Subject: Tender for a heavy-lift cargo hexacopter

We run the regional civil protection stations. When a slide or flood cuts a road, we need medicine and radio sets on the far side within the hour. We want a battery hexacopter that carries 20 kg slung below it, sets the box down from the hover and lets go on command within one second. The framework is for 120 aircraft a year over four years.

The boxes are up to 300 x 200 x 200 mm and stand under the parked aircraft while the crew hooks them on. Our rigging ends in DIN 5685-C chain, 4 x 32 mm, 16 mm wide. The load point must take a 600 N proof pull. We already hold the battery packs: 51.8 V, 22 Ah, 140 x 112 x 240 mm, 6.5 kg, with a two-pole anti-spark plug. One person must be able to change a pack without tools.

It travels in a van: at most 1.2 m across and 800 mm high when packed, made ready by one person without tools. Two people lift it, so 30 kg at most with its battery. Our pads allow 2.7 m over the spinning rotors. We need 8 minutes of hover with full load, using no more than 80% of the pack. If one motor stops, it must still come down under control. It must land unloaded at 1.5 m/s without bending anything.

The pilot needs a camera that looks ahead, straight down and 120 degrees to each side, and stays level when the aircraft leans 20 degrees sideways.

It flies in light rain and dust, from 0 to 40 °C. Stations replace propellers, motors and legs themselves with ordinary hand tools.

The maker is a light metalwork and plastics shop. It can't lay up or press carbon laminate.

# The design

**What 20 kg asks of six rotors**

I budget 22.5 kg with the battery, so take-off is at 42.5 kg, or 417 N: 69.5 N a rotor. Each rotor is sized for 147 N, 882 N in all, or 2.1 times the weight. If one stops and its opposite idles, four still give 588 N.

The load cases that size the structure:
- Arm at the root clamp's edge, 685 mm from the rotor: 147 N x 0.685 m = 101 N m.
- Fold, 435 mm from the rotor: (69.5 - 11 N of pod) x 0.435 = 25 N m in loaded hover, 59 N m at full thrust.
- Landing: 22.5 kg x 1.5² / 2 = 25 J.
- Hook: 200 N carried, 600 N proof.

**Rotor size between the pad, the van and the clock**

The rotors are 774 mm across, on a circle of 825 mm radius. Neighbours clear each other by 51 mm, and the span is 1650 + 774 = 2424 mm. Ideal hover power is 417 N x 7.8 m/s = 3.2 kW; at 57% overall efficiency that is 5.7 kW, or 110 A.

| Choice | Alternative | Why it loses |
|---|---|---|
| 774 mm rotors | 600 mm | Power grows as 1/diameter: 7.4 kW, 142 A, 7.4 minutes |
| | 866 mm, the pad's limit | Motors move out to 917 mm; the same fold then packs to 1.21 m |
| Arms fold sideways | Arms pull off | Opens a 60 A contact and a signal plug six times at each set-up |
| | Arms fold down | Pods hang about 150 mm off the ground, round the box and the crew |
| Threaded sleeve on the fold | Over-centre latch | Pulls on one side only and needs setting as it wears |
| Hook under the battery tray | Hook on the hub | Its line would pass through the battery |
| Camera roll axis rising aft at 45° | Level roll axis | The roll motor and the pad that carries it would reach 96 mm aft of the ball's centre; the cage stands at 94 mm |

**Folds that stay shut in hover**

Each arm turns 116° about a pivot 366 mm out and snaps into a clip on its neighbour. The motor axis comes in from 825 to 496 mm; with the 44 mm pod radius, the aircraft packs to 1080 mm.

An M50 x 1.5 sleeve draws the two sockets together. Greased, 8 N m by hand gives about 1.5 kN. The faces touch only on lands 21 mm above and below the axis, so they stay shut up to 1.5 kN x 21 mm = 31 N m, against 25 in hover. Above that the sleeve takes the pull. A spring wire clicks in its flutes and stops it from unwinding.

The arms are 40 x 1.5 mm 6061 tube, section modulus 1683 mm³: 60 MPa at the root clamp.

**Motor pods and blades**

Torque follows thrust: 4.8 N m at 147 N and 4800 rpm, so 2.3 N m in hover. The frameless motor gives 2.5 N m rated and 4.8 peak. It drives directly; two 6001 bearings carry the shaft, and the upper one takes the thrust. The bell is a fan that draws air through the coils.

A blade of about 86 g pulls 0.086 x 0.18 m x 503² = 3.9 kN, over 30 MPa in its eye. The blades are PPS-GF40, which stays stiff when wet. Each swings on a 6 mm shoulder screw held at both ends, and lies along the arm when packed.

**Hook, battery and legs on one load path**

The tray is bolted under the upper leg rungs, so the box pulls on the legs and not on the hub covers. A 6 mm pin carries the chain link in a 6 mm clevis. At 600 N over the 12.4 mm between bush centres it bends to 89 MPa.

With 20 kg on a dry link I estimate 165 N to draw the pin. On a 5.5 mm crank that is 0.91 N m, against 1.0 rated and 3.2 stall. The 11 mm stroke takes 180° / 375°/s = 0.5 s. Shut, the crank stands on dead centre, so the load can't turn the servo.

The pack slides on nylon rails into a hoop and is held by a strap and a door with two thumb screws.

The legs are 20 x 1.5 mm tube. In 7075 the four store about 45 J in elastic bending; in 6061 about 14 J, which is too little.

**Camera in front of the cage**

Three hollow-shaft motors, 0.06 N m rated, turn pan, roll and tilt. That holds a 0.4 kg ball 15 mm out of balance. Lugs stop pan at 160° and roll at 45°, so the leads in the shafts can't be wound up.

**What the main pieces are made from**

| Pieces | Material | Process | What it asks of the shape |
|---|---|---|---|
| Arm tubes, skids; legs | 6061; 7075 | Sawn; arms and legs drilled in jigs | Straight, stock sizes |
| Hub plates, tray, cage panels | 6061 | Laser | Flat; posts and clamps give depth |
| Root clamps, fold sockets, sleeves, pod caps | 6061 | Sawn extrusion, then turned, milled or drilled | One section along the arm |
| Pod bases, leg sockets, release housing | 6061 | Milled | Pockets open to the cutter |
| Propeller hubs | 7075 | Milled | Both pivot holes in one set-up |
| Bells; shafts | 6061; stainless 420 | Turned; bells milled, shafts ground | Round |
| Canopy; lower shell, pod covers | ABS; PC-ABS | Injection moulded | Draft, even walls |
| Blades; arm clips | PPS-GF40; PA6-GF30 | Injection moulded | Draft, cored necks |
| Rungs, tees, hoop, the camera's arm, yoke and ball | PA12 | Powder printed | Freely shaped, no tooling |
| Seals, skid caps | EPDM | Rubber moulded | Simple two-part moulds |

Moulds suit 480 aircraft over the framework; blades and clips also come in numbers. Bought in: motors, controllers, bearings, avionics, gimbal motors, camera block, servo, plugs and fasteners. No piece is carbon laminate.

**Leads across six hinges**

Two 12 AWG leads and a signal lead run inside each arm, in a 13 mm conduit across the fold. The conduit is bonded in the inner socket and slides in a bell-mouthed guide in the outer one. Folding draws out about 80 mm, and slack lies coiled beyond. Each arm needs a 60 A fuse on the distribution board; these fuses aren't drawn yet. The anti-spark plug on a leg isolates everything.

**Building it and mending it**

Shell, leg sockets, board, clamps and inner tubes go on the lower plate, then the top plate. Legs and skids follow, then arms and pods. The cage is built on its tray and bolted up whole. Avionics, canopy and propellers follow, and the battery goes in last.

At the station a propeller comes off whole by four screws. A pod comes off with four clamp screws, a clocking screw and two plugs under its cover. A leg is held by screws and cross bolts. All need only hand tools.

**Check against the tender**

- 20 kg payload: thrust met, about 730 N against 417 with the current limited. Heat isn't shown: hover takes 2.3 N m of each motor's rated 2.5, or 2.4 at the heavier mass estimate below, on an assumed torque; if a full hover at 40 °C overheats the motors, they need longer stators.
- 600 N proof pull: to be tested; the pin holds, as 303 yields at 190 MPa or more against its 89, but the printed rungs also carry it, and their stress must be worked out first.
- Release within 1 s: to be timed under load; 0.5 s at the servo's rated speed, but the friction is a guess.
- Box under the parked aircraft: met, 320 mm below the release for a 200 mm box, and over 430 mm between the lower rungs for its 300.
- Chain and battery: met in size, with a 6 mm pin in the link's 8 mm eye and 0.8 mm of play round the pack; the pack changes without tools. The buyer must still name the plug's make, to show that the socket fits.
- Packed 1.2 m x 800 mm: met, 1080 mm across and about 720 mm high, without tools.
- 2.7 m over the rotors: met, 2424 mm.
- 30 kg: met on the 22.5 kg budget. The pieces as drawn may add up to an estimated 25.7 kg, still inside.
- 8 minutes: to be tested, as the efficiency is assumed; 22 Ah x 0.8 / 110 A = 9.6 minutes, or about 8.6 at the heavier estimate.
- One motor out: missed as it stands. Thrust is there, but heading can't be held: neighbouring rotors turn opposite ways, so the four left can't correct it without tipping the aircraft. The flight controller must let the aircraft turn and keep it level on the way down, to be tested with the box on; if that fails, the rotors must be canted, at some cost in thrust. At the heavier estimate the four carry 448 N / 4 = 112 N each, which takes 3.7 N m against 2.5 rated, so the test must also show that their motors stand the heat on the way down.
- Landing at 1.5 m/s: to be tested; 45 J against 25, or 29 at the heavier estimate, if all four legs share it. A landing on one skid must still be worked out, as its two legs store only about 22 J; if they would bend, they need thicker walls.
- Camera: met, 150° each way and 90° down. Roll of 40° on the slanted axis levels a 27° lean.
- Rain, dust and temperature: to be tested.
- Station repairs: met.

Still open: the fold faces part slightly above 31 N m, and full thrust brings 59, so the joint must be cycled at that load for wear and loosening. The servo has little margin on a dry link, and must give way to a stronger one if the timing fails. The slung box hangs lower than the skids, so it must be set down before landing. Blade flutter is estimated to start at 5900 rpm, and no rotor has been spun yet. That I don't accept near people: a rotor must first run behind a guard to beyond 4800 rpm, to prove its blades against flutter and their eyes against the pull. If it falls short, the blades must be changed and run again. Top speed can't simply come down, as four rotors need 4800 x √(112 / 147) = 4190 rpm just to carry the loaded aircraft. All six motors at full power would draw 280 A plus losses. That is over the 250 A rating of the distribution board's terminals and over the plug's 300 A peak, so the flight controller must add up the currents that the speed controllers report over CAN, and hold the throttle back at 250 A in all; that limit isn't in the model yet. With 15% assumed lost, full power takes 329 A, and 250 A leaves 882 N x (250 / 329)^(2/3) = 734 N. Four rotors at full power take 329 x 4 / 6 = 219 A, so the limit doesn't touch them.

**Unspun blades, a lost motor and unguarded currents**

The model that follows doesn't yet contain the arms' fuses, the 250 A limit or the landing on four rotors, nor anything that the guarded run may change in the blades. All four hold up its release.

design.py (build123d, millimetres) builds the pieces and their assembly, and ends with product, the parts list, where each made piece names the folder of its shop programs. Its other words: bodies: what moves as one, the first standing still; joins: how the copies of a body hold; joints: a tree, each at 0 in the pose drawn; stops: copies that meet at the end of a range; loops: pins that close a linkage; couples: gears, screws, belts and cables; cables: drawn only; order: each copy with the way it comes from, and how far; show: about six seconds of the product at work; along: threaded on before the wire is fixed; bends: pressed aside as the other moves; carries: the load of its use; yearly: how many are made in a year; spec: the ratings, loads, sizes and flows of such a product; drives: what moves each axis; tools: tool points with their payload; balances: it walks, flies, swims or balances; tolerances: datums, sizes and fits that matter, by piece. Part 1 of 4:

FILE: design.py
"""Heavy-lift cargo hexacopter: six folding arms, battery cage, ball camera and load release."""
import functools
import math

from build123d import *

# The nose points to -y. Heights count from the plane of the arm axes unless a piece says otherwise.

# ---- Layout
ARM_COUNT = 6
ROTOR_RADIUS = 825  # centre to motor axis
ARM_HEIGHT = 698
TAP_DRILL = {2.5: 2.05, 3: 2.5, 4: 3.3, 5: 4.2}
CLEAR = {2.5: 2.9, 3: 3.4, 4: 4.5, 5: 5.5}
PITCH = {2.5: 0.45, 3: 0.5, 4: 0.7, 5: 0.8, 6: 1.0}
SUNK_HEAD_D = 8.96  # ISO 10642, M4
PILOT = 2.3  # for 2.9 mm thread-forming screws
LEAD_IN = 0.4  # chamfer at the mouth of a close fit

# ---- Hub
HUB_CORNERS = [(42, 168), (132, 98), (134, 55), (158, 27)]  # one quarter of the lower shell
SHELL_TOP, SHELL_BOTTOM, SHELL_WALL, DRAFT = 27, -42, 2.4, 1
CANOPY_WELL_D, SHELL_WELL_D, WELL_FLOOR, SEAL_WASHER_T = 7.4, 6.2, 2.4, 0.5  # for the covers' screws
WELL_HOLE = 3.6  # ISO 273 coarse, as the mouldings' shrinkage scatters
SHELL_EDGE_R, SHELL_CORNER_R, ROOT_BLEND = 3.1, SHELL_WALL / 2, 0.9  # round the floor's edge
ROOT_BOSS_D, ROOT_BOSS_R, ROOT_HOLE_D, ROOT_SEAL_L = 51, 164, 46, 9
ROOT_FLARE = 3  # the sides of each arm's opening lean, as the mould's halves shut on each other there; the seal fills it
VENT_COUNT, VENT_PITCH, VENT_W, VENT_H, VENT_Z = 6, 10, 3, 27, -23
VENT_DEPTH, VENT_BACKING, VENT_OPEN = 2, 1.2, (-36.5, -29)  # the grooves are open only below the lower plate, so no rain reaches the board
LIGHT_D, LIGHT_Z = 14, 10  # status light aft
GASKET_T, GASKET_SQUEEZE = 3, 1  # closed-cell sponge
CANOPY_GAP, CANOPY_WALL, CANOPY_CREASE = 2, 2.4, 43
DOME_BASE, DOME_RISE, DOME_X, DOME_Y = 47, 47, 160, 186
HUMP_AT, HUMP_H, HUMP_W, HUMP_L = (84, 12), 12, 32, 62
VALLEY_FROM, VALLEY_TO, VALLEY_DEPTH, VALLEY_W = (122, -92), (30, 95), 11, 24
NOSE_LOW, NOSE_HALF_LOW, NOSE_HALF_TOP = -1, 50, 70
CANOPY_SCREWS = [(s * x, y) for s in (1, -1) for x, y in ((41, -149), (117, -56), (117, 56))]
PLATE_T, PLATE_GAP, PLATE_INSET = 3, 48, 6  # hub plates
PLATE_OUT = PLATE_GAP / 2 + PLATE_T
SHELL_SCREWS = [(x, y) for x in (-28, 28) for y in (-142, 142)]
CLAMP_R, CLAMP_L, CLAMP_W, CLAMP_WAIST, CLAMP_SPLIT = 120, 40, 58, 44, 1  # root clamps
CLAMP_VOID_D, CLAMP_VOID_AT = 6.5, (16.6, 18.6)
CLAMP_BOLTS = [(x, y) for x in (-14, 14) for y in (-24.5, 24.5)]
CLINCH_HOLE, KEY_HOLE = {3: 4.2, 4: 5.4}, 5  # for clinch nuts; for a 3 mm hexagon key
LEAD_ANGLE, LEAD_R, LEAD_GAP, SHELL_GROMMET, MAIN_LEAD_D = 210, 76, 20, 15, 8  # the main leads rise into the hub by holes that pass their lugs
BOARD_FLATS, BOARD_CORNERS, BOARD_T, BOARD_POST = 112, 118, 2, 8  # distribution board
BOARD_Z = -PLATE_GAP / 2 + BOARD_POST
BOARD_HOLES = [(49 * math.cos(math.radians(a)), 49 * math.sin(math.radians(a))) for a in (30, 150, 210, 330)]
ARM_SOCKET_R, ARM_FUSE_R, AUX_OUTLET = 44, 31, (0, 44)  # solder pins of the arm sockets, their fuses, and the outlet for the power module
SOCKET_PITCH, SOCKET_HOLE = 7.2, 2.7  # XT60PW
TERMINAL_W, TERMINAL_H, TERMINAL_HOLE, LUG_T, LUG_L = 13, 10, 2.4, 2, 30
LUG_BARREL_D, CONE_WASHER = 9, (6.4, 14, 1.5)  # DIN 6796: bore, outside, thick
GUARD_WALL, GUARD_H, GUARD_PLAY = 1.5, 22, 0.3
DECK_W, DECK_L, DECK_T, DECK_POST = 170, 210, 2, 10
DECK_Z = PLATE_OUT + DECK_POST
DECK_HOLES = [(x, y) for x in (-32, 32) for y in (-66, 66)]
DECK_SLOT_Y = 62
GNSS_Y, GNSS_D, GNSS_H = 135, 36, 13  # two antennas on the top plate give the heading, so no compass lies by the power leads
WINDOW_Y = 100  # the radio's antennas lie under the lower plate's windows, on the side of the pilot

# ---- Arms; a fold's sizes count from the faces where its sockets meet
TUBE_D, TUBE_WALL, TUBE_FIT = 40, 1.5, 0.3  # epoxy fills the fit in both sockets, which takes stock tube of +-0.15
TUBE_BORE = TUBE_D - 2 * TUBE_WALL
TUBE_START, FOLD_R = 92, 390
INNER_L, INNER_D, INNER_SEAT, INNER_LIP, INNER_BORE = 90, 44.5, 50, 2, 42
RIVET_D, RIVET_HOLE, RIVET_ROWS = 3.2, 3.3, (-79, -65, -51)  # the rivets clock the tube while its bond cures, and back the bond up
RIVETS = [(x, turn) for turn in (0, 180) for x in RIVET_ROWS] + [(x, turn) for turn in (90, 270) for x in RIVET_ROWS[::2]]  # along the arm, and round it from the top
PIVOT_X, PIVOT_Y, PIVOT_D, KNUCKLE_R, KNUCKLE_H = -24, 31, 6, 8.5, 50
KNUCKLE_GROOVES, KNUCKLE_GROOVE_W, KNUCKLE_GROOVE_Y = (-17.5, -11.5, 11.5, 17.5), 4, 35.5
PIVOT_L, PIVOT_HEAD, PIVOT_FIT, FOLD_BORE, SHOULDER_THREAD = 30, 4.5, 6.02, 6.05, 9.5  # hard anodising takes 0.025 off the fold's bore
TONGUE_H, TONGUE_IN, TONGUE_OUT, TONGUE_PLAY, BUSH_D, BUSH_L = 14, 16, 22.7, 0.1, 10, 10
THREAD_D, THREAD_PITCH, THREAD_L, THREAD_RELIEF_D = 50, 1.5, 12, 47.6
THREAD_ALLOWANCE = 0.08  # each half is cut so much slack, and hard anodising gives 0.05 of it back
# Thread and shoulder are greased, so 8 N m by hand draws 1.5 kN. The faces meet only on a land above and a land below,
# 21 mm off the axis, and so stay shut up to 31 N m; loaded hover brings 25.
LAND_W, FACE_RELIEF = 26, 0.3
FLANGE_D, FLANGE_T, OUTER_D, OUTER_L, OUTER_SEAT = 48.2, 6, 44, 62, 46
TUBE_PIN_X, TUBE_PIN_D, TUBE_PIN_L, TUBE_PIN_SUNK, TUBE_PIN_FIT = 32, 4, 8, 0.6, 4.05  # two pins, bonded with the tube and sunk under the path of the sleeve
SLEEVE_D, SLEEVE_END, SLEEVE_RING, FLUTES, FLUTE_R, FLUTE_DEPTH = 55, 50, 9, 36, 1.8, 0.5
SLEEVE_TRAVEL = 13.5
O_RING_X, O_RING_CORD, O_GROOVE_D, O_GROOVE_W = 10.5, 1.5, OUTER_D + 2.25, 2  # squeezed 25%, it keeps rain from the thread
# A spring wire clicks in the sleeve's flutes with 0.7 N m, twice what the preload can unwind it with
DETENT_D, DETENT_L, DETENT_SEAT, DETENT_HOLE = 2, 36, 12, 2.05
DETENT_TIP_X, DETENT_TURN, DETENT_SLOPE, DETENT_PRESS = 8, 220, 5, 0.4
CONDUIT_D, CONDUIT_END, GUIDE_BORE, GUIDE_WALL = 13, 110, 18.5, 1.3  # folding draws 80 mm of conduit out of its guide, whose bore passes an XT60 plug
FOLD_ANGLE = 116
PAD_Y, PAD_H, CLIP_SCREW_Z = 27, 44, 16  # the pad that carries the clip
CLIP_Y, CLIP_W, CLIP_WALL, CLIP_MOUTH, CLIP_FOOT = 43, 13, 4.5, 33, 6  # it lets the tube go at about 35 N, 60 when dry; on its side the arm weighs 18 N there
INNER_TUBE_L = FOLD_R - INNER_L + INNER_SEAT - TUBE_START

# ---- Pods, about the motor axis; the arm comes from -x
POD_D, POD_TOP, POD_BOTTOM, POD_BORE, POD_DECK = 88, 9, -17, 84, 5
SADDLE_START, SADDLE_END, SADDLE_D, SADDLE_W, SADDLE_LIP, SADDLE_SPLIT = -98, -50, 46, 56, 7, 0.8
BASE_BLEND, CAP_BLEND, LEAD_HOLE_D, LEAD_HOLE_Z = 6.2, 1, 18, -5  # the lead hole passes an XT60 plug
POWER_LEAD_D, SIGNAL_LEAD_D, POWER_LEAD_AT, SIGNAL_LEAD_AT = 4.5, 3, (3.6, -1.2), (0, -5.6)  # about the lead hole's middle
CLOCK_X, CLOCK_SEAT, CLOCK_SEAT_D, CLOCK_HOLE = -74, 22.6, 8, 4.1  # a screw from below enters the tube and sets the rotor's axis within 0.3 degrees
SADDLE_SCREWS = [(x, y) for x in (-88, -61) for y in (-24, 24)]
OUTER_TUBE_START = OUTER_L - OUTER_SEAT
OUTER_TUBE_L = ROTOR_RADIUS + SADDLE_END - FOLD_R - OUTER_TUBE_START
COVER_D, COVER_BOTTOM, COVER_WALL, DRAIN_D = 78, -28, 2, 3
ESC_BOTTOM, ESC_SCREW_R, PHASE_HOLE, PHASE_HOLE_D, PHASE_LEAD_D = -2, 30, (8, 33.6), 14, 3.5  # the hole passes the motor's plug
BEARING_D, BEARING_W, SHAFT_D, BEARING_LIP = 28, 8, 12, 24.5  # 6001-2RS C3
JOURNAL_D, BEARING_SEAT_D, THRUST_WASHER_T = SHAFT_D + 0.005, BEARING_D + 0.02, 1  # k5 and H7
STEM_FOOT, WAVE_H, UPPER_BEARING_Z = 7, 1.4, 31  # the upper bearing is bonded against the lip and takes the thrust; the lower floats on a wave washer
LOWER_BEARING_Z = STEM_FOOT + WAVE_H
STEM_END = STEM_FOOT + 0.3  # the spigot stops short of its seat's floor, so the flange alone bears
STEM_D, STEM_SEAT_D, STEM_FLANGE_D, STEM_FLANGE_TOP, STEM_SCREW_R = 34, 34.04, 54, 14, 23
STEM_SCREW_SEAT_D, STEM_SCREW_Z = 6.5, POD_TOP - POD_DECK + 1.8  # the heads lie under the deck, so that tube and stator come off as one
STATOR_D, STATOR_H, STATOR_Z, SLOTS, POLES, AIR_GAP = 81, 20, 17, 36, 42, 0.4
RING_BORE, RING_BOTTOM, BELL_Z, BELL_TOP, BELL_SPIGOT = 85.8, 11, 42, 48, 3
# The bell is a fan: it draws air in at the seam under the magnet ring, up between the coils, and throws it out of the two slits in its rim.
BELL_HUB_D, BELL_WEB, BELL_SLITS, BELL_SLIT_W = 40, 2, (43.2, 45.4), 1.2
VANES, VANE_T, VANE_BLEND = 8, 3, 4.2
PILOT_D, PILOT_H, PROP_SCREW_R = 20, 3, 15
BLADE_PIVOT, PROP_DISC_D, PROP_DISC_T, PROP_PAD_D, PROP_PAD_H = 35, 40, 8, 20, 13
POST_Y, POST_D, POST_SCREW_DEPTH, TOP_PLATE_T, BLADE_SCREW_L = 15, 8, 7, 4, 25
EYE_D, ROOT_T, BLADE_BUSH_D, BLADE_BUSH_BORE = 22.6, 14, 14, 6.1  # the eye pulls 3.9 kN at full speed, 32 MPa in its ring
BUSH_BAND_D, BUSH_BAND_L = 15, 5  # keys the bush in the eye
WASHER_BORE, WASHER_T = 6.2, 1.5
DISC_D, DISC_BORE, DISC_T, DISC_FREE, DISC_FITTED = 12.5, 6.2, 0.35, 0.8, 0.55  # two in series, pressed 0.5 +-0.25 of their 0.9: 90 to 160 N on each blade
PROP_STACK = PROP_PAD_H + ROOT_T + 2 * WASHER_T + 2 * DISC_FITTED
BLADE_Z = BELL_TOP + PROP_PAD_H + WASHER_T + ROOT_T / 2
# From the pivot, chord, leading edge, angle, thickness: a 30.5 x 9 inch rotor.
# The sections keep their thickness outward and are full at the nose, which puts flutter at 5900 rpm or more; the rotor runs to 4800.
BLADE_ROWS = [(5, 20, 10, 0, 4.4), (18, 25, 12, 3, 4.4), (35, 35, 14, 9, 4.4), (55, 51, 18, 13, 4.4), (80, 62, 21, 13.5, 4.4), (120, 61, 22, 12, 4.4),
              (180, 53, 20, 9.5, 4.4), (250, 43, 17, 7.5, 4.4), (310, 35, 14, 6, 3.8), (340, 30, 12, 5.5, 3), (352, 22, 7, 5.5, 2.2)]
BLADE_SHAPE = [(0, 0), (0.05, 0.72), (0.22, 1), (0.6, 0.42), (1, 0)]  # along the chord, fullness
BLADE_NOSE, BLADE_TAIL = 1.6, 0.8  # lands at the two edges
NECK_RIBS, NECK_RIB_T, NECK_RIB_H = (-6.4, 0, 6.4), 3, (13.4, 12, 8.5, 2)  # high at the first rows; the thick neck is cored into ribs
BLADE_SWING = (-119.6, 128.8)  # of an anticlockwise blade, from post to post

# ---- Landing gear
LEG_D, LEG_WALL, LEG_X, LEG_Y, LEG_SPLAY = 20, 1.5, 110, 63, 17
LEG_SPAN = 608  # along the leg, from the lower plate to the skid's axis
LEG_TOP, LEG_END = 8, 12  # the tube stops this short of each
LEG_SLEEVE_D, LEG_FIT, SLIT = 27, 0.2, 1.5
HEAD_W, HEAD_L, HEAD_H, LEG_SOCKET_L = 26, 44, 20, 52
LEG_SOCKET_SCREWS = [(x, y) for x in (-5.5, 5.5) for y in (-16.5, 16.5)]
LEG_BOLT_AT, LEG_BOLT_GRIP, LEG_BOLT_SEAT_D, LEG_PINCH_AT = 28, 24, 8.5, 44
HOLDER_AT, UPPER_RUNG_AT, LOWER_RUNG_AT, RUNG_BOLT_UP = 82, 234, 446, 14
RUNG_L, RUNG_W, RUNG_H, RUNG_BOLT_GRIP = 40, 11, 18, 27.4
TEE_H, TEE_L = 48, 38
TEE_SCREWS = [(-14.5, 15.5), (14.5, 15.5), (14.5, 40)]
SKID_L, CAP_L, CAP_D, CAP_END, CAP_PARTING = 484, 56, 33, 8, -20
PLUG_W, PLUG_H, PLUG_L, PLUG_X, HOLDER_L, HOLDER_FRONT, PLUG_OUT = 17, 38, 32, 24, 36, 25, 8
SHROUD_L, CONTACT_D, CONTACT_Z, PLUG_GRIP_L, SOCKET_SCREW_Y = 12, 7, 10, 40, 19  # the battery's plug comes from behind

# ---- Cage
CAGE_W, CAGE_L, CAGE_FLOOR, CAGE_H, WALL_T, PANEL_T, TRAY_T = 194, 280, -268, 158, 1.5, 2, 4
CAGE_TOP = CAGE_FLOOR + CAGE_H
POST_FACE, POST_WING, POST_R, POST_BODY, POST_PORT = 14, 24, 10, 6, 7
PANEL_SCREW_IN, PANEL_SCREW_Z = 19, 14
SLOT_W, SLOT_PITCH, SLOT_LENGTHS, SLOT_WEB = 7.5, 15.5, (30, 14), 7
NOTCH_X, NOTCH_W, NOTCH_L = -45, 26, 25  # the battery's leads lie in a notch of the roof that is open to the door
DOOR_TAB_X, DOOR_TAB_W, DOOR_TAB_L, DOOR_SLOT_W, DOOR_SCREW_HOLE = 45, 20, 3.5, 3.2, 5.6
TRAY_BOLT_X = 154
SERVO_LEAD, CAGE_GROMMET = (82, -5), 10  # hole in roof and tray
BATTERY_W, BATTERY_L, BATTERY_H = 140, 240, 112
RAIL_X, RAIL_W, RAIL_T = 55, 20, 3  # the pack slides on two rails into a hoop; one strap and the door's bumper hold its tail
HOOP_WALL, HOOP_PLAY, HOOP_GRIP, HOOP_FLARE, HOOP_GUSSET = 2.4, 0.8, 10, 3, 26
HOOP_SCREWS = [(x, y) for x in (-79, 79) for y in (-122, -113)]
STRAP_Y, STRAP_W, STRAP_T = 78, 20, 1.5

# ---- Camera, about the ball's centre
BALL_Y, BALL_Z, BALL_R, BALL_WALL, BALL_SIDE, BALL_BACK = -234, -264, 58, 2.4, 45, 38
SNOUT_Y, SNOUT_D, WINDOW_D, WINDOW_T = 67, 48, 42, 2
CHEEK_GAP, CHEEK_X, CHEEK_D, CHEEK_FLAT_D = 1.2, 62, 72, 44
YOKE_IN, YOKE_OUT, YOKE_W = 61, 67, 20
ROLL_SLOPE, ROLL_AT, ARM_PAD = 45, 72, 6
GIMBAL_D, GIMBAL_H, GIMBAL_BORE, GIMBAL_BASE_R, GIMBAL_ROTOR_R = 40, 18, 6, 12.5, 10
GIMBAL_ANGLES, MOTOR_LEAD_HOLE = (90, 210, 330), 4
PLATE_BUSH_D, PLATE_BUSHES = 8, [(0, 0), (0, GIMBAL_BASE_R)]  # for the leads through the pan shaft, and for the pan motor's own
# Unpowered, pan and roll turn freely; a lug on the pan arm stops each a little past its range, so that the leads in the shafts can't be wound up
STOP_R, STOP_T, STOP_GAP, STOP_EDGE_R = GIMBAL_D / 2 + 0.8, 5, 1, 1.5  # the lugs' inner faces, thickness, room at the tip and outer edges
PAN_LUG_W, PAN_STOP_SCREW = 10, (0, -25)  # the lug meets this screw's head at 160 degrees each way
ROLL_STOP = 45  # the other lug's flanks meet the yoke's band
DAMPER_H, DAMPERS = 16, [(x, y) for x in (-46, 46) for y in (-42, 42)]
BRACKET_T, BRACKET_SCREWS = 3, [(x, y) for x in (-40, 40) for y in (-131, -85)]
PAN_TOP = CAGE_TOP + PANEL_T - DAMPER_H - PANEL_T  # the pan motor's base
CAMERA_W, CAMERA_H, CAMERA_BACK, CAMERA_SCREW_X = 42, 44, 30, 14
BACK_SCREW_Z, IDLER_D, IDLER_SEAT, IDLER_W, AXLE_D = 37, 13, 13.03, 5, 6  # 686 bearing
AXLE_PLAY = 0.02  # f7: the axle is bonded in the yoke and slides in the bearing, as the tilt motor alone locates the ball

# ---- Load release, about the pin's axis
# The pin runs in PTFE-lined bushes. With 20 kg on a dry link (friction 0.6) it takes 165 N, which is 0.9 N m on the short crank;
# at its peak the servo frees 600 N. Shut, the crank stands on its dead centre.
RELEASE_DROP, PIN_D, PIN_PLAY, CLEVIS_W = 24, 6, 0.03, 6
PIN_BUSH_D, PIN_BUSH_L, PIN_BUSHES = 8, 6, (-9.2, 3.2, 14.2)
RELEASE_Z = CAGE_FLOOR - TRAY_T - RELEASE_DROP
CRANK_R, CRANK_SWING, CRANK_PIN_D, CRANK_PIN_L, CRANK_PIN_THREAD = 5.5, 180, 3, 8, 3.6
PIN_STROKE = 2 * CRANK_R * math.sin(math.radians(CRANK_SWING / 2))
PIN_TIP, COLLAR_X, COLLAR_D, COLLAR_L, GROOVE_X, GROOVE_W = -7.5, 21, 14, 10, 26, 3.2
SERVO_X, SERVO_Y, SERVO_Z = GROOVE_X + PIN_STROKE / 2, 22, CRANK_R / 2  # the output's axis, and the face of the ears
SERVO_EARS = [(SERVO_X + x, SERVO_Z + z) for x in (-14.65, 34.85) for z in (-5, 5)]  # standard servo, 49.5 x 10
RELEASE_SCREWS = [(-9, -4), (-9, 15), (10, -4), (10, 15), (55, -2)]
CHAIN_WIRE, CHAIN_PITCH, CHAIN_W, CHAIN_LINKS = 4, 32, 16, 3  # DIN 5685-C
CRATE_L, CRATE_W, CRATE_H, CRATE_LID, CRATE_FEET, CRATE_TURN = 280, 184, 188, 33, 8, 55
CRATE_TOP = CRATE_FEET + CRATE_H - ARM_HEIGHT
CRATE_EYES = [(x, y) for x in (-120, 120) for y in (-72, 72)]
CLIMB = 150

X, Y, Z, BELOW = (1, 0, 0), (0, 1, 0), (0, 0, 1), (0, 0, -1)
BACK_X, BACK_Y = (-1, 0, 0), (0, -1, 0)
UP = (Align.CENTER, Align.CENTER, Align.MIN)
DOWN = (Align.CENTER, Align.CENTER, Align.MAX)


# ======== Sketches that several pieces use
def outline(points, plane=Plane.XY):
    """A closed polygon; a point's third number rounds that corner."""
    with BuildSketch(plane) as sketch:
        with BuildLine():
            Polyline(*[p[:2] for p in points], close=True)
        make_face()
        for point in points:
            if len(point) > 2:
                fillet(sketch.vertices().sort_by_distance(point[:2])[0], point[2])
    return sketch.sketch


def span(x0, x1, y0, y1, z0, z1):
    return Solid.make_box(x1 - x0, y1 - y0, z1 - z0, Plane((x0, y0, z0)))


def rod(d, start, way, length):
    return Solid.make_cylinder(d / 2, length, Plane(start, z_dir=way))


def lead_in(d, mouth, way, size=LEAD_IN):
    """The chamfer of a hole that goes that way from its mouth."""
    return Solid.make_cone(d / 2 + size, d / 2 - size, 2 * size, Plane(mouth, z_dir=way))


def at(point, way=(0, 0, 1)):
    """The place of a screw or nut whose head points that way."""
    return Location(Plane(point, z_dir=way))


def polar(radius, angles):
    return [(radius * math.cos(math.radians(a)), radius * math.sin(math.radians(a))) for a in angles]


def hub_outline(grow=0.0, z=0.0):
    half = [(x, -y) for x, y in HUB_CORNERS] + HUB_CORNERS[::-1]
    with BuildSketch(Plane.XY.offset(z)) as sketch:
        Polygon(*half, *[(-x, -y) for x, y in half], align=None)
        if grow:
            offset(amount=grow, kind=Kind.INTERSECTION)
    return sketch.sketch


ARM_TURNS = [Rot(0, 0, 360 / ARM_COUNT * k) for k in range(ARM_COUNT)]
SIDE_TURNS = [Rot(0, 0, 0), Rot(0, 0, 180)]
LEG_PLANE = Pos(LEG_X, 0, -PLATE_OUT) * Rot(0, -LEG_SPLAY, 0)  # z runs up the legs, x outward
LEG_ROOTS = [side * LEG_PLANE * Pos(0, y, 0) for side in SIDE_TURNS for y in (-LEG_Y, LEG_Y)]
CLAMP_HOLES = [tuple((turn * Pos(CLAMP_R + x, y)).position)[:2] for turn in ARM_TURNS for x, y in CLAMP_BOLTS]
LEG_SOCKET_HOLES = [(s * (LEG_X + x), leg + y) for s in (1, -1) for leg in (-LEG_Y, LEG_Y) for x, y in LEG_SOCKET_SCREWS]
TERMINAL_TURNS = [Rot(0, 0, LEAD_ANGLE) * Pos(0, y, 0) for y in (-LEAD_GAP / 2, LEAD_GAP / 2)]
TERMINAL_PINS = [(x, y) for x in (-4, 0, 4) for y in (-4, 0, 4)]
LEAD_HOLES = [Rot(0, 0, a) * Pos(LEAD_R, y, 0) for a in (LEAD_ANGLE, 180 - LEAD_ANGLE) for y in (-LEAD_GAP / 2, LEAD_GAP / 2)]


# ======== Hub
def dome_height(x, y):
    """The canopy's crown: a dome with a valley and a shoulder each side of its spine."""
    (x0, y0), (x1, y1) = VALLEY_FROM, VALLEY_TO
    height = DOME_BASE + DOME_RISE * (1 - (x / DOME_X) ** 2 - (y / DOME_Y) ** 2)
    fade = 0.45 + 0.55 * math.exp(-((x / 110) ** 4 + (y / 120) ** 4))
    for side in (x, -x):
        off = ((side - x0) * (y1 - y0) - (y - y0) * (x1 - x0)) / math.dist(VALLEY_FROM, VALLEY_TO)
        height -= VALLEY_DEPTH * fade * math.exp(-(off / VALLEY_W) ** 2 - (max(y - y1, 0) / 40) ** 2)
        height += HUMP_H * math.exp(-((side - HUMP_AT[0]) / HUMP_W) ** 2 - ((y - HUMP_AT[1]) / HUMP_L) ** 2)
    return height


def drafted(z):
    """How far a moulded wall stands out at this height from where it stands at the shell's rim."""
    return (z - SHELL_TOP) * math.tan(math.radians(DRAFT))


def canopy_body(wall):
    """The canopy as a solid; with a wall, the room inside it."""
    grow, low, crease = CANOPY_GAP + CANOPY_WALL - wall, NOSE_LOW - 2 - wall, CANOPY_CREASE - 0.4 * wall
    steps = range(-180, 181, 15)
    crown = Face.make_surface_from_array_of_points([[(x, y, dome_height(x, y) - 1.1 * wall) for x in steps] for y in steps], tol=0.05, min_deg=3)
    peak = Pos(0, 0, crease + 60) * scale(hub_outline(grow), 0.62, about=(0, 0, 0), mode=Mode.PRIVATE)
    with BuildPart() as body:
        loft([hub_outline(grow - drafted(low), low), hub_outline(grow - drafted(crease), crease), peak], ruled=True)
        add(Solid.extrude(crown, (0, 0, 120)), mode=Mode.SUBTRACT)
    return body.part


def under_canopy():
    """All that lies below the skirt's edge, which comes down at the nose only."""
    nose = [(-220, SHELL_TOP), (-NOSE_HALF_TOP, SHELL_TOP), (-NOSE_HALF_LOW, NOSE_LOW), (NOSE_HALF_LOW, NOSE_LOW), (NOSE_HALF_TOP, SHELL_TOP), (220, SHELL_TOP), (220, -40), (-220, -40)]
    with BuildPart() as below:
        extrude(outline(nose, Plane.XZ), amount=220, dir=(0, -1, 0))
        add(span(-220, 220, -130, 220, -40, SHELL_TOP))
    return below.part


def well(x, y, z, d, length):
    """A drafted boss or pin, from its narrow end."""
    return Solid.make_cone(d / 2, d / 2 + abs(length) * math.tan(math.radians(DRAFT)), abs(length), Plane((x, y, z), z_dir=(0, 0, length)))


CANOPY_WELLS = [(x, y, PLATE_OUT + WELL_FLOOR, CANOPY_WELL_D, 70) for x, y in CANOPY_SCREWS]
SHELL_WELLS = [(x, y, -PLATE_OUT - WELL_FLOOR, SHELL_WELL_D, -20) for x, y in SHELL_SCREWS]


def make_canopy():
    outer, room = canopy_body(0), canopy_body(CANOPY_WALL)
    tip, flare = SHELL_TOP + GASKET_T - GASKET_SQUEEZE, drafted(SHELL_TOP + 20)
    with BuildPart() as bosses:
        loft([hub_outline(-0.5, tip), hub_outline(flare - 0.5, tip + 40)])  # a rib presses the gasket
        loft([hub_outline(-1.9, tip), hub_outline(-flare - 1.9, tip + 40)], mode=Mode.SUBTRACT)
        add([well(x, y, PLATE_OUT, CANOPY_WELL_D + 3.6, 70) for x, y in CANOPY_SCREWS])
    with BuildPart() as canopy:
        add(outer)
        add(room - bosses.part, mode=Mode.SUBTRACT)
        add(under_canopy(), mode=Mode.SUBTRACT)
        add([well(*sizes) for sizes in CANOPY_WELLS], mode=Mode.SUBTRACT)
        add([rod(WELL_HOLE, (x, y, PLATE_OUT), (0, 0, 1), WELL_FLOOR) for x, y in CANOPY_SCREWS], mode=Mode.SUBTRACT)
    return canopy.part


def shell_body(wall):
    """The lower shell as a solid; with a wall, the room inside it."""
    with BuildPart() as body:
        loft([hub_outline(drafted(z) - wall, z) for z in (SHELL_BOTTOM + wall, SHELL_TOP)])
        floor, corners, _ = body.edges().group_by(Axis.Z)
        waist = corners.filter_by(lambda edge: abs(abs(edge.center().Y) - HUB_CORNERS[2][1]) < 5)  # these four corners point inward
        if wall:
            fillet([edge for edge in corners if edge not in waist] + floor, SHELL_CORNER_R)
        else:
            fillet(waist, SHELL_CORNER_R)
            fillet(body.edges().group_by(Axis.Z)[0], SHELL_EDGE_R)
    return body.part


def cradle(d, plane, flare):
    """Round below the arm and open to the rim, so that the shell comes off downward."""
    r, lean = d / 2, math.radians(flare)
    x, z, rim = r * math.cos(lean), -r * math.sin(lean), r / math.cos(lean) + SHELL_TOP * math.tan(lean)
    with BuildSketch(plane) as shape:
        with BuildLine():
            Polyline((x, z), (rim, SHELL_TOP), (-rim, SHELL_TOP), (-x, z))
            ThreePointArc((-x, z), (0, -r), (x, z))
        make_face()
    return shape.sketch


def root_face(lean, beyond=0):
    return Plane((ROOT_BOSS_R + beyond, 0, SHELL_TOP), z_dir=(1, 0, -math.tan(math.radians(lean))))


def collar(d, flare):
    """Round the first arm, before it is trimmed to length; its sides and its end lean alike."""
    with BuildPart() as part:
        extrude(cradle(d, Plane.YZ.offset(ROOT_BOSS_R + 8), flare), amount=-28)
        split(bisect_by=root_face(flare, 8), keep=Keep.BOTTOM)
    return part.part


def make_lower_shell():
    """A rain cover, not a sealed case: it breathes by its vents and drains round the leg sockets."""
    outer, room, floor, nose = shell_body(0), shell_body(SHELL_WALL), SHELL_BOTTOM + SHELL_WALL, HUB_CORNERS[0][1]
    with BuildPart() as beyond_collar:
        extrude(cradle(ROOT_BOSS_D + 3 * ROOT_BLEND, Plane.YZ.offset(ROOT_BOSS_R + 10), DRAFT), amount=-15)
        split(bisect_by=root_face(DRAFT))
    with BuildPart() as shell:
        add(outer)
        add([turn * collar(ROOT_BOSS_D, DRAFT) for turn in ARM_TURNS])
        fillet([edge for edge in shell.edges(Select.NEW) if edge.center().Z < SHELL_TOP - 1], ROOT_BLEND)
        add([turn * beyond_collar.part for turn in ARM_TURNS], mode=Mode.SUBTRACT)
        add(room, mode=Mode.SUBTRACT)
        add([turn * collar(ROOT_HOLE_D, ROOT_FLARE) for turn in ARM_TURNS], mode=Mode.SUBTRACT)
        for side in SIDE_TURNS:  # air comes in at the nose and leaves at the tail
            face = side * Plane.XZ.offset(nose + drafted(VENT_Z)).shift_origin((0, -nose - drafted(VENT_Z), VENT_Z)).rotated((DRAFT, 0, 0))
            panel, top, (low, high) = VENT_COUNT * VENT_PITCH + 4, VENT_H / 2, (z - VENT_Z for z in VENT_OPEN)
            with BuildSketch(face.offset(-1)):
                with Locations((0, top + 2.5)):
                    Rectangle(panel, top + 3.5 + VENT_Z - floor, align=DOWN[1:])
            extrude(amount=1 - SHELL_WALL - VENT_BACKING)
            with BuildSketch(face):
                with Locations((0, top + 2.5)):
                    RectangleRounded(panel, VENT_H + 15, 3, align=DOWN[1:])
            extrude(amount=0.5, both=True, mode=Mode.SUBTRACT)
            with BuildSketch(face):  # the grooves run out at the shell's lower edge
                with Locations((0, top - VENT_H * 0.75)), GridLocations(VENT_PITCH, 0, VENT_COUNT, 1):
                    SlotOverall(VENT_H * 1.5, VENT_W, rotation=90)
            extrude(amount=-VENT_DEPTH, taper=3, mode=Mode.SUBTRACT)
            with BuildSketch(face):
                with Locations((0, (low + high) / 2)), GridLocations(VENT_PITCH, 0, VENT_COUNT, 1):
                    SlotOverall(high - low, VENT_W - 0.1, rotation=90)
            extrude(amount=-5, taper=3, mode=Mode.SUBTRACT)
        add(rod(LIGHT_D + 0.2, (0, nose - 4, LIGHT_Z), (0, 1, 0), 8), mode=Mode.SUBTRACT)
        add([well(x, y, -PLATE_OUT, SHELL_WELL_D + 3.6, floor + PLATE_OUT) for x, y in SHELL_SCREWS])
        add([well(*sizes) for sizes in SHELL_WELLS], mode=Mode.SUBTRACT)
        add([rod(WELL_HOLE, (x, y, -PLATE_OUT), (0, 0, -1), WELL_FLOOR) for x, y in SHELL_SCREWS], mode=Mode.SUBTRACT)
        leg = LEG_X - (SHELL_BOTTOM + SHELL_WALL / 2 + PLATE_OUT) * math.tan(math.radians(LEG_SPLAY))
        with BuildSketch(Plane.XY.offset(SHELL_BOTTOM)):
            with GridLocations(2 * leg, 2 * LEG_Y, 2, 2):
                RectangleRounded(HEAD_W + 2.8, HEAD_L + 1, 6)
            with Locations(*LEAD_HOLES):  # power leads on one side, camera and release leads on the other
                Circle(SHELL_GROMMET / 2)
        extrude(amount=SHELL_WALL + SHELL_CORNER_R, mode=Mode.SUBTRACT)
    return shell.part


def make_canopy_gasket():
    with BuildPart() as gasket:
        extrude(hub_outline(0.4) - hub_outline(-SHELL_WALL - 0.6), amount=GASKET_T, dir=(0, 0, 1))
    return gasket.part


def make_root_seal():
    """Along z, from the face of the shell's collar, with y up; it fills the cradle, and its lip grips the tube."""
    bore = TUBE_D / 2 - 0.3
    with BuildPart() as seal:
        extrude(cradle(ROOT_HOLE_D + 0.6, Plane.XY, ROOT_FLARE), amount=-ROOT_SEAL_L)
        revolve(outline([(0, 0), (25, 0), (25, 2.5, 1), (0, 2.5)], Plane.XZ), Axis.Z)
        revolve(outline([(0, -ROOT_SEAL_L), (bore + 0.6, -ROOT_SEAL_L), (bore, 1 - ROOT_SEAL_L), (bore, 1.5), (bore + 0.6, 2.5), (0, 2.5)], Plane.XZ), Axis.Z, mode=Mode.SUBTRACT)
    return seal.part


def hub_plate_outline():
    with BuildSketch() as plate:
        add(hub_outline(-PLATE_INSET))
        fillet(plate.vertices(), 6)
    return plate.sketch


def make_lower_plate():
    with BuildPart() as plate:
        with BuildSketch():
            add(hub_plate_outline())
            Circle(41, mode=Mode.SUBTRACT)
            with Locations((0, WINDOW_Y), (0, -WINDOW_Y)):
                RectangleRounded(44, 60, 10, mode=Mode.SUBTRACT)
            with PolarLocations(LEAD_R, 2, LEAD_ANGLE), Locations(Rot(0, 0, 90)):
                SlotCenterToCenter(LEAD_GAP, 22, mode=Mode.SUBTRACT)
            with PolarLocations(LEAD_R, 2, -LEAD_ANGLE), Locations(Rot(0, 0, 90)):
                SlotCenterToCenter(LEAD_GAP, 22, mode=Mode.SUBTRACT)
            with PolarLocations(CLAMP_R - 4, ARM_COUNT):
                RectangleRounded(50, 28, 8, mode=Mode.SUBTRACT)
        extrude(amount=PLATE_T)
        for holes, d in ((CLAMP_HOLES, CLINCH_HOLE[4]), (LEG_SOCKET_HOLES, CLEAR[4]), (BOARD_HOLES + SHELL_SCREWS, 3)):
            with Locations(*holes):
                Hole(d / 2)
    return plate.part


def make_top_plate():
    with BuildPart() as plate:
        with BuildSketch():
            add(hub_plate_outline())
            Circle(62, mode=Mode.SUBTRACT)
            with Locations((0, 91), (0, -91)):
                RectangleRounded(40, 42, 10, mode=Mode.SUBTRACT)
            with PolarLocations(89, ARM_COUNT):
                SlotOverall(34, 14, rotation=90, mode=Mode.SUBTRACT)
            with Locations(*polar(98, (34, 146, 214, 326))):
                Circle(18, mode=Mode.SUBTRACT)
        extrude(amount=PLATE_T)
        for holes, d in ((CLAMP_HOLES + polar(CLAMP_R, range(0, 360, 60)), CLEAR[4]), (CANOPY_SCREWS + DECK_HOLES, 3), (LEG_SOCKET_HOLES, KEY_HOLE)):
            with Locations(*holes):
                Hole(d / 2)
    return plate.part


def root_clamp_profile():
    with BuildSketch(Plane.YZ) as profile:
        with Locations((0, CLAMP_SPLIT / 2)):
            Rectangle(CLAMP_W, (PLATE_GAP - CLAMP_SPLIT) / 2, align=UP[1:])
        Circle(TUBE_D / 2, mode=Mode.SUBTRACT)
        fillet(profile.vertices(), 0.6)
        with Locations((0, PLATE_GAP / 4)), GridLocations(CLAMP_W, 0, 2, 1):  # hollow flanks, which the bolts bridge
            RectangleRounded(CLAMP_W - CLAMP_WAIST, PLATE_GAP / 2 - 7, 2, mode=Mode.SUBTRACT)
        with Locations((0, CLAMP_VOID_AT[1])), GridLocations(2 * CLAMP_VOID_AT[0], 0, 2, 1):
            Circle(CLAMP_VOID_D / 2, mode=Mode.SUBTRACT)
    return profile.sketch


def make_root_clamp():
    """One half; the tube lies along x."""
    with BuildPart() as clamp:
        extrude(root_clamp_profile(), amount=CLAMP_L / 2, both=True)
        with Locations(*CLAMP_BOLTS):
            Hole(CLEAR[4] / 2)
        Hole(4 / 2)  # locating screw
    return clamp.part


def make_power_board():
    with BuildPart() as board:
        with BuildSketch():
            RegularPolygon(BOARD_FLATS / 2, 6, major_radius=False, rotation=30)
            RegularPolygon(BOARD_CORNERS / 2, 6, major_radius=False, mode=Mode.INTERSECT)
            with Locations(*BOARD_HOLES):
                Circle(1.6, mode=Mode.SUBTRACT)
            with Locations(*TERMINAL_TURNS), Locations(*TERMINAL_PINS):
                Circle(TERMINAL_HOLE / 2, mode=Mode.SUBTRACT)
            with PolarLocations(ARM_SOCKET_R, ARM_COUNT), GridLocations(0, SOCKET_PITCH, 1, 2):
                Circle(SOCKET_HOLE / 2, mode=Mode.SUBTRACT)
        extrude(amount=BOARD_T)
    return board.part


def make_terminal_guard():
    """On the board, with x along the leads. It is keyed on the two terminals and lies under the lugs; its three walls part the poles and stop the lugs turning."""
    pocket, neck = CONE_WASHER[1] / 2 + GUARD_PLAY, LUG_BARREL_D / 2 + GUARD_PLAY
    back, side, shoulder = -pocket - GUARD_WALL, LEAD_GAP / 2 + pocket + GUARD_WALL, 15
    half = [(back, side, 2), (shoulder + GUARD_WALL, side, 2), (shoulder + 5, LEAD_GAP / 2 + neck + GUARD_WALL), (LUG_L, LEAD_GAP / 2 + neck + GUARD_WALL)]
    channel = [(-pocket, pocket), (shoulder, pocket), (shoulder + 3, neck), (LUG_L + 1, neck)]
    with BuildPart() as guard:
        extrude(outline(half + [(x, -y, *r) for x, y, *r in half[::-1]]), amount=GUARD_H, dir=Z)
        add(span(-back, LUG_L, -side, side, 0, TERMINAL_H - GUARD_WALL), mode=Mode.SUBTRACT)
        add(span(shoulder + 4, LUG_L, neck + GUARD_WALL - LEAD_GAP / 2, LEAD_GAP / 2 - neck - GUARD_WALL, TERMINAL_H, GUARD_H), mode=Mode.SUBTRACT)
        for y in (-LEAD_GAP / 2, LEAD_GAP / 2):
            extrude(Pos(0, y, TERMINAL_H - 0.1) * outline(channel + [(u, -v) for u, v in channel[::-1]]), amount=GUARD_H, dir=Z, mode=Mode.SUBTRACT)
            with Locations((0, y, 0)):
                Box(TERMINAL_W + 2 * GUARD_PLAY, TERMINAL_W + 2 * GUARD_PLAY, GUARD_H, align=UP, mode=Mode.SUBTRACT)
    return guard.part


def make_deck():
    x, y, cut = DECK_W / 2, DECK_L / 2, 25
    with BuildPart() as deck:
        with BuildSketch():
            add(outline([(s * u, s * v, 6) for s in (1, -1) for u, v in ((x - cut, -y), (x, cut - y), (x, y - cut), (x - cut, y))]))
            with Locations((0, DECK_SLOT_Y - 7)):
                SlotOverall(44, 10, mode=Mode.SUBTRACT)
            with Locations((-28, 0), (28, 0)):
                SlotOverall(70, 9, rotation=90, mode=Mode.SUBTRACT)
            with Locations(*DECK_HOLES):
                Circle(CLEAR[3] / 2, mode=Mode.SUBTRACT)
        extrude(amount=DECK_T)
    return deck.part


# ======== Arms
def arm_tube(length, holes):
    """holes: place along the tube, turn from the top, and size; each goes through one wall."""
    with BuildPart() as tube:
        with BuildSketch(Plane.YZ):
            Circle(TUBE_D / 2)
            Circle(TUBE_BORE / 2, mode=Mode.SUBTRACT)
        extrude(amount=length)
        add([Rot(turn, 0, 0) * rod(d, (x, 0, 0), Z, TUBE_D) for x, turn, d in holes], mode=Mode.SUBTRACT)
    return tube.part


INNER_TUBE_HOLES = [(CLAMP_R - TUBE_START, 0, CLOCK_HOLE)] + [(FOLD_R + x - TUBE_START, turn, RIVET_HOLE) for x, turn in RIVETS]
OUTER_TUBE_HOLES = [(TUBE_PIN_X - OUTER_TUBE_START, turn, TUBE_PIN_FIT) for turn in (0, 180)] + [(OUTER_TUBE_L + CLOCK_X - SADDLE_END, 180, CLOCK_HOLE)]


def make_inner_tube():
    return arm_tube(INNER_TUBE_L, INNER_TUBE_HOLES)


def make_outer_tube():
    return arm_tube(OUTER_TUBE_L, OUTER_TUBE_HOLES)


def inner_socket_profile():
    """Seen along the arm: a ring with the knuckle's post on one side and the clip's pad on the other."""
    with BuildSketch(Plane.YZ) as profile:
        Circle(THREAD_D / 2 + 1)
        with Locations((PIVOT_Y - 1.5, 0)):
            RectangleRounded(2 * KNUCKLE_R + 3, KNUCKLE_H, 1)
        with Locations((6 - PAD_Y, 0)):
            RectangleRounded(12, PAD_H, 1)
        fillet([v for v in profile.vertices() if abs(math.hypot(v.X, v.Y) - THREAD_D / 2 - 1) < 0.01 and abs(v.Y) > 1], 1.5)
    return profile.sketch


COLLAR_BACK, COLLAR_FRONT = PIVOT_X - KNUCKLE_R, PIVOT_X + KNUCKLE_R
INNER_OUTSIDE = [(-INNER_L, INNER_D / 2 - 0.5), (0.5 - INNER_L, INNER_D / 2), (COLLAR_BACK - 8, INNER_D / 2), (COLLAR_BACK, THREAD_D / 2)]
SPIGOT_OUTSIDE = [(COLLAR_FRONT, THREAD_RELIEF_D / 2), (-THREAD_L, THREAD_RELIEF_D / 2), (-THREAD_L, THREAD_D / 2), (-1, THREAD_D / 2), (0, THREAD_D / 2 - 1)]
SEAT_R, TUBE_STOP = (TUBE_D + TUBE_FIT) / 2, INNER_SEAT - INNER_L
INNER_INSIDE = [(-INNER_L, SEAT_R + 0.6), (0.6 - INNER_L, SEAT_R), (TUBE_STOP, SEAT_R), (TUBE_STOP, TUBE_BORE / 2), (TUBE_STOP + INNER_LIP, TUBE_BORE / 2), (TUBE_STOP + INNER_LIP, INNER_BORE / 2),
                (-0.8, INNER_BORE / 2), (0, INNER_BORE / 2 + 0.8)]
PIVOT_SEAT, FORK_R, CLIP_TAP = KNUCKLE_H / 2 - PIVOT_HEAD - PIVOT_L, 4.5, 8
FORK_STEPS = [(COLLAR_BACK - 12, TONGUE_OUT - 0.2), (PIVOT_X - 7, TONGUE_IN - 0.5)]  # where each level of the fork begins, and its floor


FORK_FLARE = 0.8
# Along the detent wire, from its root toward its tip, which is drawn into a flute
DETENT = Rot(DETENT_TURN, 0, 0) * Pos(DETENT_TIP_X, SLEEVE_D / 2 - FLUTE_DEPTH - DETENT_PRESS + DETENT_D / 2, 0) * Rot(0, 0, -DETENT_SLOPE) * Pos(-DETENT_L, 0, 0)


def fork_plan(start):
    """Seen from the side; it flares in front of the knuckle, as a lead-in for the tongue."""
    half = TONGUE_H / 2 + TONGUE_PLAY
    side = [(start, half, FORK_R), (COLLAR_FRONT - 1.5, half), (COLLAR_FRONT + 1, half + FORK_FLARE, FORK_R), (12, half + FORK_FLARE, FORK_R)]
    return outline(side + [(x, -z, *r) for x, z, *r in side[::-1]], Plane.XZ)


def face_reliefs():
    with BuildSketch() as reliefs:
        with Locations((10 - FACE_RELIEF, 0)), GridLocations(0, LAND_W + 20, 1, 2):
            RectangleRounded(20, 29, 6.5)
    return reliefs.sketch


def make_inner_socket():
    with BuildPart() as socket:
        extrude(Pos(COLLAR_BACK, 0, 0) * inner_socket_profile(), amount=2 * KNUCKLE_R, dir=(1, 0, 0))
        with BuildSketch():  # round the knuckle
            with Locations((PIVOT_X, PIVOT_Y)):
                Rectangle(30, 20, align=UP[1:])
                Circle(KNUCKLE_R, mode=Mode.SUBTRACT)
        extrude(amount=KNUCKLE_H, both=True, mode=Mode.SUBTRACT)
        revolve(outline([(-INNER_L, 0), *INNER_OUTSIDE, (COLLAR_BACK, 0)]), Axis.X)
        revolve(outline([(COLLAR_FRONT, 0), *SPIGOT_OUTSIDE, (0, 0)]), Axis.X)
        revolve(outline([(-INNER_L, 0), *INNER_INSIDE, (0, 0)]), Axis.X, mode=Mode.SUBTRACT)
        extrude(face_reliefs(), amount=THREAD_D, both=True, mode=Mode.SUBTRACT)
        for start, floor in FORK_STEPS:
            extrude(Pos(0, floor, 0) * fork_plan(start), amount=30, dir=Y, mode=Mode.SUBTRACT)
        with Locations(*[(PIVOT_X, KNUCKLE_GROOVE_Y + 5, z) for z in KNUCKLE_GROOVES]):
            Box(2 * KNUCKLE_R, 10, KNUCKLE_GROOVE_W, mode=Mode.SUBTRACT)
        with Locations((PIVOT_X, PIVOT_Y, KNUCKLE_H / 2)):
            CounterBoreHole(FOLD_BORE / 2, 5.25, PIVOT_HEAD, PIVOT_HEAD + PIVOT_L)
            Hole(5 / 2)
        add(lead_in(FOLD_BORE, (PIVOT_X, PIVOT_Y, KNUCKLE_H / 2 - PIVOT_HEAD), BELOW), mode=Mode.SUBTRACT)
        add([Rot(turn, 0, 0) * rod(RIVET_HOLE, (x, 0, 0), Z, INNER_D) for x, turn in RIVETS], mode=Mode.SUBTRACT)
        add(DETENT * rod(DETENT_HOLE, (0, 0, 0), X, DETENT_SEAT + 1), mode=Mode.SUBTRACT)
        add([rod(3, (PIVOT_X, -PAD_Y, z), (0, 1, 0), CLIP_TAP) for z in (-CLIP_SCREW_Z, CLIP_SCREW_Z)], mode=Mode.SUBTRACT)
    return socket.part


def tongue_plan():
    with BuildSketch() as plan:
        add(outline([(1, TONGUE_IN), (1, TONGUE_OUT), (COLLAR_FRONT - 0.5, TONGUE_OUT, 3.2), (COLLAR_FRONT - 0.5, PIVOT_Y), (PIVOT_X - 4, PIVOT_Y - 6), (COLLAR_FRONT, TONGUE_IN)]))
        with Locations((PIVOT_X, PIVOT_Y)):
            Circle(KNUCKLE_R - 0.5)
    return plan.sketch


OUTER_OUTSIDE = [(0, FLANGE_D / 2), (FLANGE_T, FLANGE_D / 2), (FLANGE_T, OUTER_D / 2), (OUTER_L - 0.6, OUTER_D / 2), (OUTER_L, OUTER_D / 2 - 0.6)]
OUTER_INSIDE = [(OUTER_L, SEAT_R + 0.6), (OUTER_L - 0.6, SEAT_R), (OUTER_TUBE_START, SEAT_R), (OUTER_TUBE_START, TUBE_BORE / 2), (FLANGE_T + 3, TUBE_BORE / 2), (FLANGE_T, TONGUE_IN), (0, TONGUE_IN)]
BUSH_BORE, BUSH_SHOULDER_D = BUSH_D - 0.03, 7


def make_outer_socket():
    with BuildPart() as socket:
        revolve(outline(OUTER_OUTSIDE + OUTER_INSIDE), Axis.X)
        extrude(tongue_plan(), amount=TONGUE_H / 2, both=True)
        add(span(-1, FLANGE_T + 1, TONGUE_OUT, 30, -10, 10), mode=Mode.SUBTRACT)
        with Locations((PIVOT_X, PIVOT_Y, TONGUE_H / 2)):
            CounterBoreHole(BUSH_SHOULDER_D / 2, BUSH_BORE / 2, (TONGUE_H + BUSH_L) / 2)
        with Locations((TUBE_PIN_X, 0, 0)):
            Hole(TUBE_PIN_FIT / 2)
        add(lead_in(BUSH_BORE, (PIVOT_X, PIVOT_Y, TONGUE_H / 2), BELOW), mode=Mode.SUBTRACT)
        add([lead_in(TUBE_PIN_FIT, (TUBE_PIN_X, 0, s * OUTER_D / 2), (0, 0, -s)) for s in (1, -1)], mode=Mode.SUBTRACT)
    return socket.part

def make_detent_wire():
    with BuildPart() as wire:
        Cylinder(DETENT_D / 2, DETENT_L, rotation=(0, 90, 0), align=UP)
        chamfer(wire.edges().filter_by(GeomType.CIRCLE), LEAD_IN)
    return wire.part


def make_lead_anchor():
    """Along the arm, from the inner socket's lip. The conduit is bonded in it, so no pull of the fold reaches the plugs; it also keeps rain out of the hub."""
    rim, bore = INNER_BORE / 2 - 0.15, CONDUIT_D / 2 + 0.1
    with BuildPart() as anchor:
        revolve(outline([(0, bore + 0.5), (0, rim - 0.5), (0.5, rim), (3.5, rim), (3.5, rim - 1.3), (1.4, rim - 1.3), (1.4, bore + 1.6, 2), (10, bore + 1.6), (10, bore + 0.6), (8.5, bore), (0.5, bore)]), Axis.X)
    return anchor.part


TUBE_PIN_FOOT = OUTER_D / 2 - TUBE_PIN_SUNK - TUBE_PIN_L


def make_lead_guide():
    """A bell mouth in the outer socket, through which the conduit slides; the two tube pins hold it, and stop on it."""
    rim, bore, mouth, end = TONGUE_IN - 0.15, GUIDE_BORE / 2, 0.5, TUBE_PIN_X + 4.5
    flare = rim - GUIDE_WALL - bore
    with BuildPart() as guide:
        revolve(outline([(mouth, 0), (mouth, rim), (mouth + 2, rim), (mouth + 3 + flare, bore + GUIDE_WALL), (end, bore + GUIDE_WALL), (end, 0)]), Axis.X)
        with Locations((TUBE_PIN_X, 0, 0)):
            Cylinder(TUBE_PIN_D / 2 + 1.6, 2 * rim - 1)
        revolve(outline([(mouth, 0), (mouth, rim - 0.9), (mouth + flare + 1.5, bore, 8), (end - 0.6, bore), (end, bore + 0.5), (end, 0)]), Axis.X, mode=Mode.SUBTRACT)
        add([rod(TUBE_PIN_D + 0.3, (TUBE_PIN_X, 0, s * TUBE_PIN_FOOT), (0, 0, s), 5) for s in (1, -1)], mode=Mode.SUBTRACT)
    return guide.part


def sleeve_profile():
    with BuildSketch(Plane.YZ) as profile:
        Circle(SLEEVE_D / 2)
        with PolarLocations(SLEEVE_D / 2 - FLUTE_DEPTH + FLUTE_R, FLUTES):
            Circle(FLUTE_R, mode=Mode.SUBTRACT)
    return profile.sketch


SLEEVE_BORE, SLEEVE_RELIEF, SLEEVE_TAIL_D, SLEEVE_TAPER = OUTER_D + 0.2, THREAD_D + 0.4, 48, 13
SLEEVE_NOSE = [(-THREAD_L, SLEEVE_D / 2 - 0.7), (1.5 - THREAD_L, SLEEVE_D / 2)]  # lifts the detent
SLEEVE_OUTSIDE = [(SLEEVE_END - SLEEVE_TAPER, SLEEVE_D / 2), (SLEEVE_END - SLEEVE_TAPER + 2, SLEEVE_D / 2 - 1), (SLEEVE_END, SLEEVE_TAIL_D / 2 + 1.3)]


def make_lock_sleeve():
    with BuildPart() as sleeve:
        extrude(Pos(-THREAD_L, 0, 0) * sleeve_profile(), amount=THREAD_L + SLEEVE_END, dir=(1, 0, 0))
        revolve(outline([(SLEEVE_END - SLEEVE_TAPER, 30), *SLEEVE_OUTSIDE, (SLEEVE_END, 30)]), Axis.X, mode=Mode.SUBTRACT)
        revolve(outline([*SLEEVE_NOSE, (1.5 - THREAD_L, 30), (-THREAD_L, 30)]), Axis.X, mode=Mode.SUBTRACT)
        ring = FLANGE_T + SLEEVE_RING
        bore = [(-THREAD_L, 0), (-THREAD_L, THREAD_D / 2), (0, THREAD_D / 2), (0, SLEEVE_RELIEF / 2), (FLANGE_T, SLEEVE_RELIEF / 2), (FLANGE_T, SLEEVE_BORE / 2),
                (ring, SLEEVE_BORE / 2), (ring + 3, SLEEVE_TAIL_D / 2), (SLEEVE_END, SLEEVE_TAIL_D / 2), (SLEEVE_END, 0)]
        revolve(outline(bore), Axis.X, mode=Mode.SUBTRACT)
        add(rod(O_GROOVE_D, (O_RING_X - O_GROOVE_W / 2, 0, 0), (1, 0, 0), O_GROOVE_W), mode=Mode.SUBTRACT)
    return sleeve.part


def folded_tube_x(y):
    """Where the side of the neighbour's folded tube crosses this fold's line y."""
    pivot = Pos(FOLD_R + PIVOT_X, PIVOT_Y, 0)
    side = Pos(-FOLD_R, 0, 0) * Rot(0, 0, -360 / ARM_COUNT) * pivot * Rot(0, 0, FOLD_ANGLE) * Pos(0, TUBE_D / 2 - PIVOT_Y, 0)
    return side.position.X + (y - side.position.Y) / math.tan(math.radians(FOLD_ANGLE - 360 / ARM_COUNT))


CLIP_BACK = folded_tube_x(-CLIP_Y - CLIP_W / 2)
CLIP_STRETCH, CLIP_STALK_H = 15, 24
CLIP_UNDERSIDE = [(COLLAR_BACK, -PAD_Y), (COLLAR_FRONT, -PAD_Y), (CLIP_BACK - 8, CLIP_W / 2 - CLIP_Y)]


def make_arm_clip():
    """The tube of the neighbouring arm passes through it at a slant, so its opening is long. The jaws spring over the tube and close behind it."""
    r = TUBE_D / 2
    back = CLIP_BACK + r + CLIP_W * math.tan(math.radians(DRAFT))
    front, mouth = back + CLIP_STRETCH, CLIP_MOUTH / 2
    lip = front + math.sqrt(r * r - mouth * mouth)
    jaw, pad = Plane.XZ.offset(CLIP_Y - CLIP_W / 2), Plane.XZ.offset(PAD_Y)
    with BuildPart() as clip:
        stalk = [CLIP_UNDERSIDE[1], CLIP_UNDERSIDE[2], (CLIP_BACK + 2, CLIP_W / 2 - CLIP_Y), (CLIP_BACK + 2, -CLIP_Y - CLIP_W / 2), (CLIP_BACK - 10, -CLIP_Y - CLIP_W / 2), (COLLAR_BACK + 3, -PAD_Y - CLIP_FOOT), (COLLAR_BACK + 3, -PAD_Y)]
        extrude(outline(stalk), amount=CLIP_STALK_H / 2, both=True)
        with BuildSketch(pad):  # draft on the stalk
            Rectangle(100, CLIP_STALK_H)
        extrude(amount=30, taper=DRAFT, mode=Mode.INTERSECT)
        with BuildSketch(jaw):
            with Locations(((back + front) / 2, 0)):
                SlotCenterToCenter(CLIP_STRETCH, TUBE_D + 2 * CLIP_WALL)
            with Locations((lip, 0)):
                Rectangle(40, 60, align=(Align.MIN, Align.CENTER), mode=Mode.SUBTRACT)
            for s in (1, -1):  # lead-in lips
                add(outline([(lip, s * mouth), (lip + 8, s * (mouth + 3), 1), (lip + 7, s * (mouth + CLIP_WALL + 2), 1), (lip - 2, s * (mouth + CLIP_WALL))][::s]))
            with Locations(((back + front) / 2, 0)):
                SlotCenterToCenter(CLIP_STRETCH, TUBE_D, mode=Mode.SUBTRACT)
        extrude(amount=CLIP_W, taper=DRAFT)
        with BuildSketch(pad):
            with Locations((PIVOT_X, 0)):
                RectangleRounded(2 * KNUCKLE_R, PAD_H, 3)
        extrude(amount=CLIP_FOOT, taper=DRAFT)
        with BuildSketch(jaw):
            with Locations((back, 0)):
                Circle(r)
        extrude(amount=CLIP_W, taper=-DRAFT, mode=Mode.SUBTRACT)
        fillet([clip.edges().sort_by_distance((CLIP_BACK, -CLIP_Y, s * CLIP_STALK_H / 2))[0] for s in (1, -1)], 3)  # the jaws' roots
        for x, floor in ((-26.5, 29.6), (-20, 29.6), (-13.5, 31.5), (-7, 37.5), (-0.5, 40)):  # the stalk is cored out into a lattice
            with BuildSketch(Plane.XZ.offset(floor)):
                with Locations((x, 0)), GridLocations(0, 7.3, 1, 3):
                    Rectangle(4.2, 5)
            extrude(amount=20, taper=-DRAFT, mode=Mode.SUBTRACT)
        add([rod(CLEAR[3], (PIVOT_X, -PAD_Y, z), (0, -1, 0), 10) for z in (-CLIP_SCREW_Z, CLIP_SCREW_Z)], mode=Mode.SUBTRACT)
    return clip.part


# ======== Pods
def saddle_profile(blend):
    """The upper half of the tube clamp, seen along the arm."""
    with BuildSketch(Plane.YZ) as profile:
        Circle(SADDLE_D / 2)
        Rectangle(SADDLE_W, 2 * SADDLE_LIP)
        fillet([v for v in profile.vertices() if 1 < abs(v.Y) and abs(v.X) < SADDLE_D / 2], blend)
        Circle(TUBE_D / 2, mode=Mode.SUBTRACT)
        with Locations((0, SADDLE_SPLIT / 2)):
            Rectangle(70, 30, align=DOWN[1:], mode=Mode.SUBTRACT)
    return profile.sketch


def pod_plan():
    with BuildSketch() as plan:
        Circle(POD_D / 2)
        with Locations((SADDLE_END, 0)):
            Rectangle(30, SADDLE_W, align=(Align.MIN, Align.CENTER))
        fillet([v for v in plan.vertices() if SADDLE_END + 1 < v.X < 0 and abs(abs(v.Y) - SADDLE_W / 2) < 0.01], 7)
    return plan.sketch


STEM_SCREWS, ESC_SCREWS, PROP_SCREWS = polar(STEM_SCREW_R, range(45, 360, 90)), polar(ESC_SCREW_R, (0, 120, 240)), polar(PROP_SCREW_R, range(45, 360, 90))
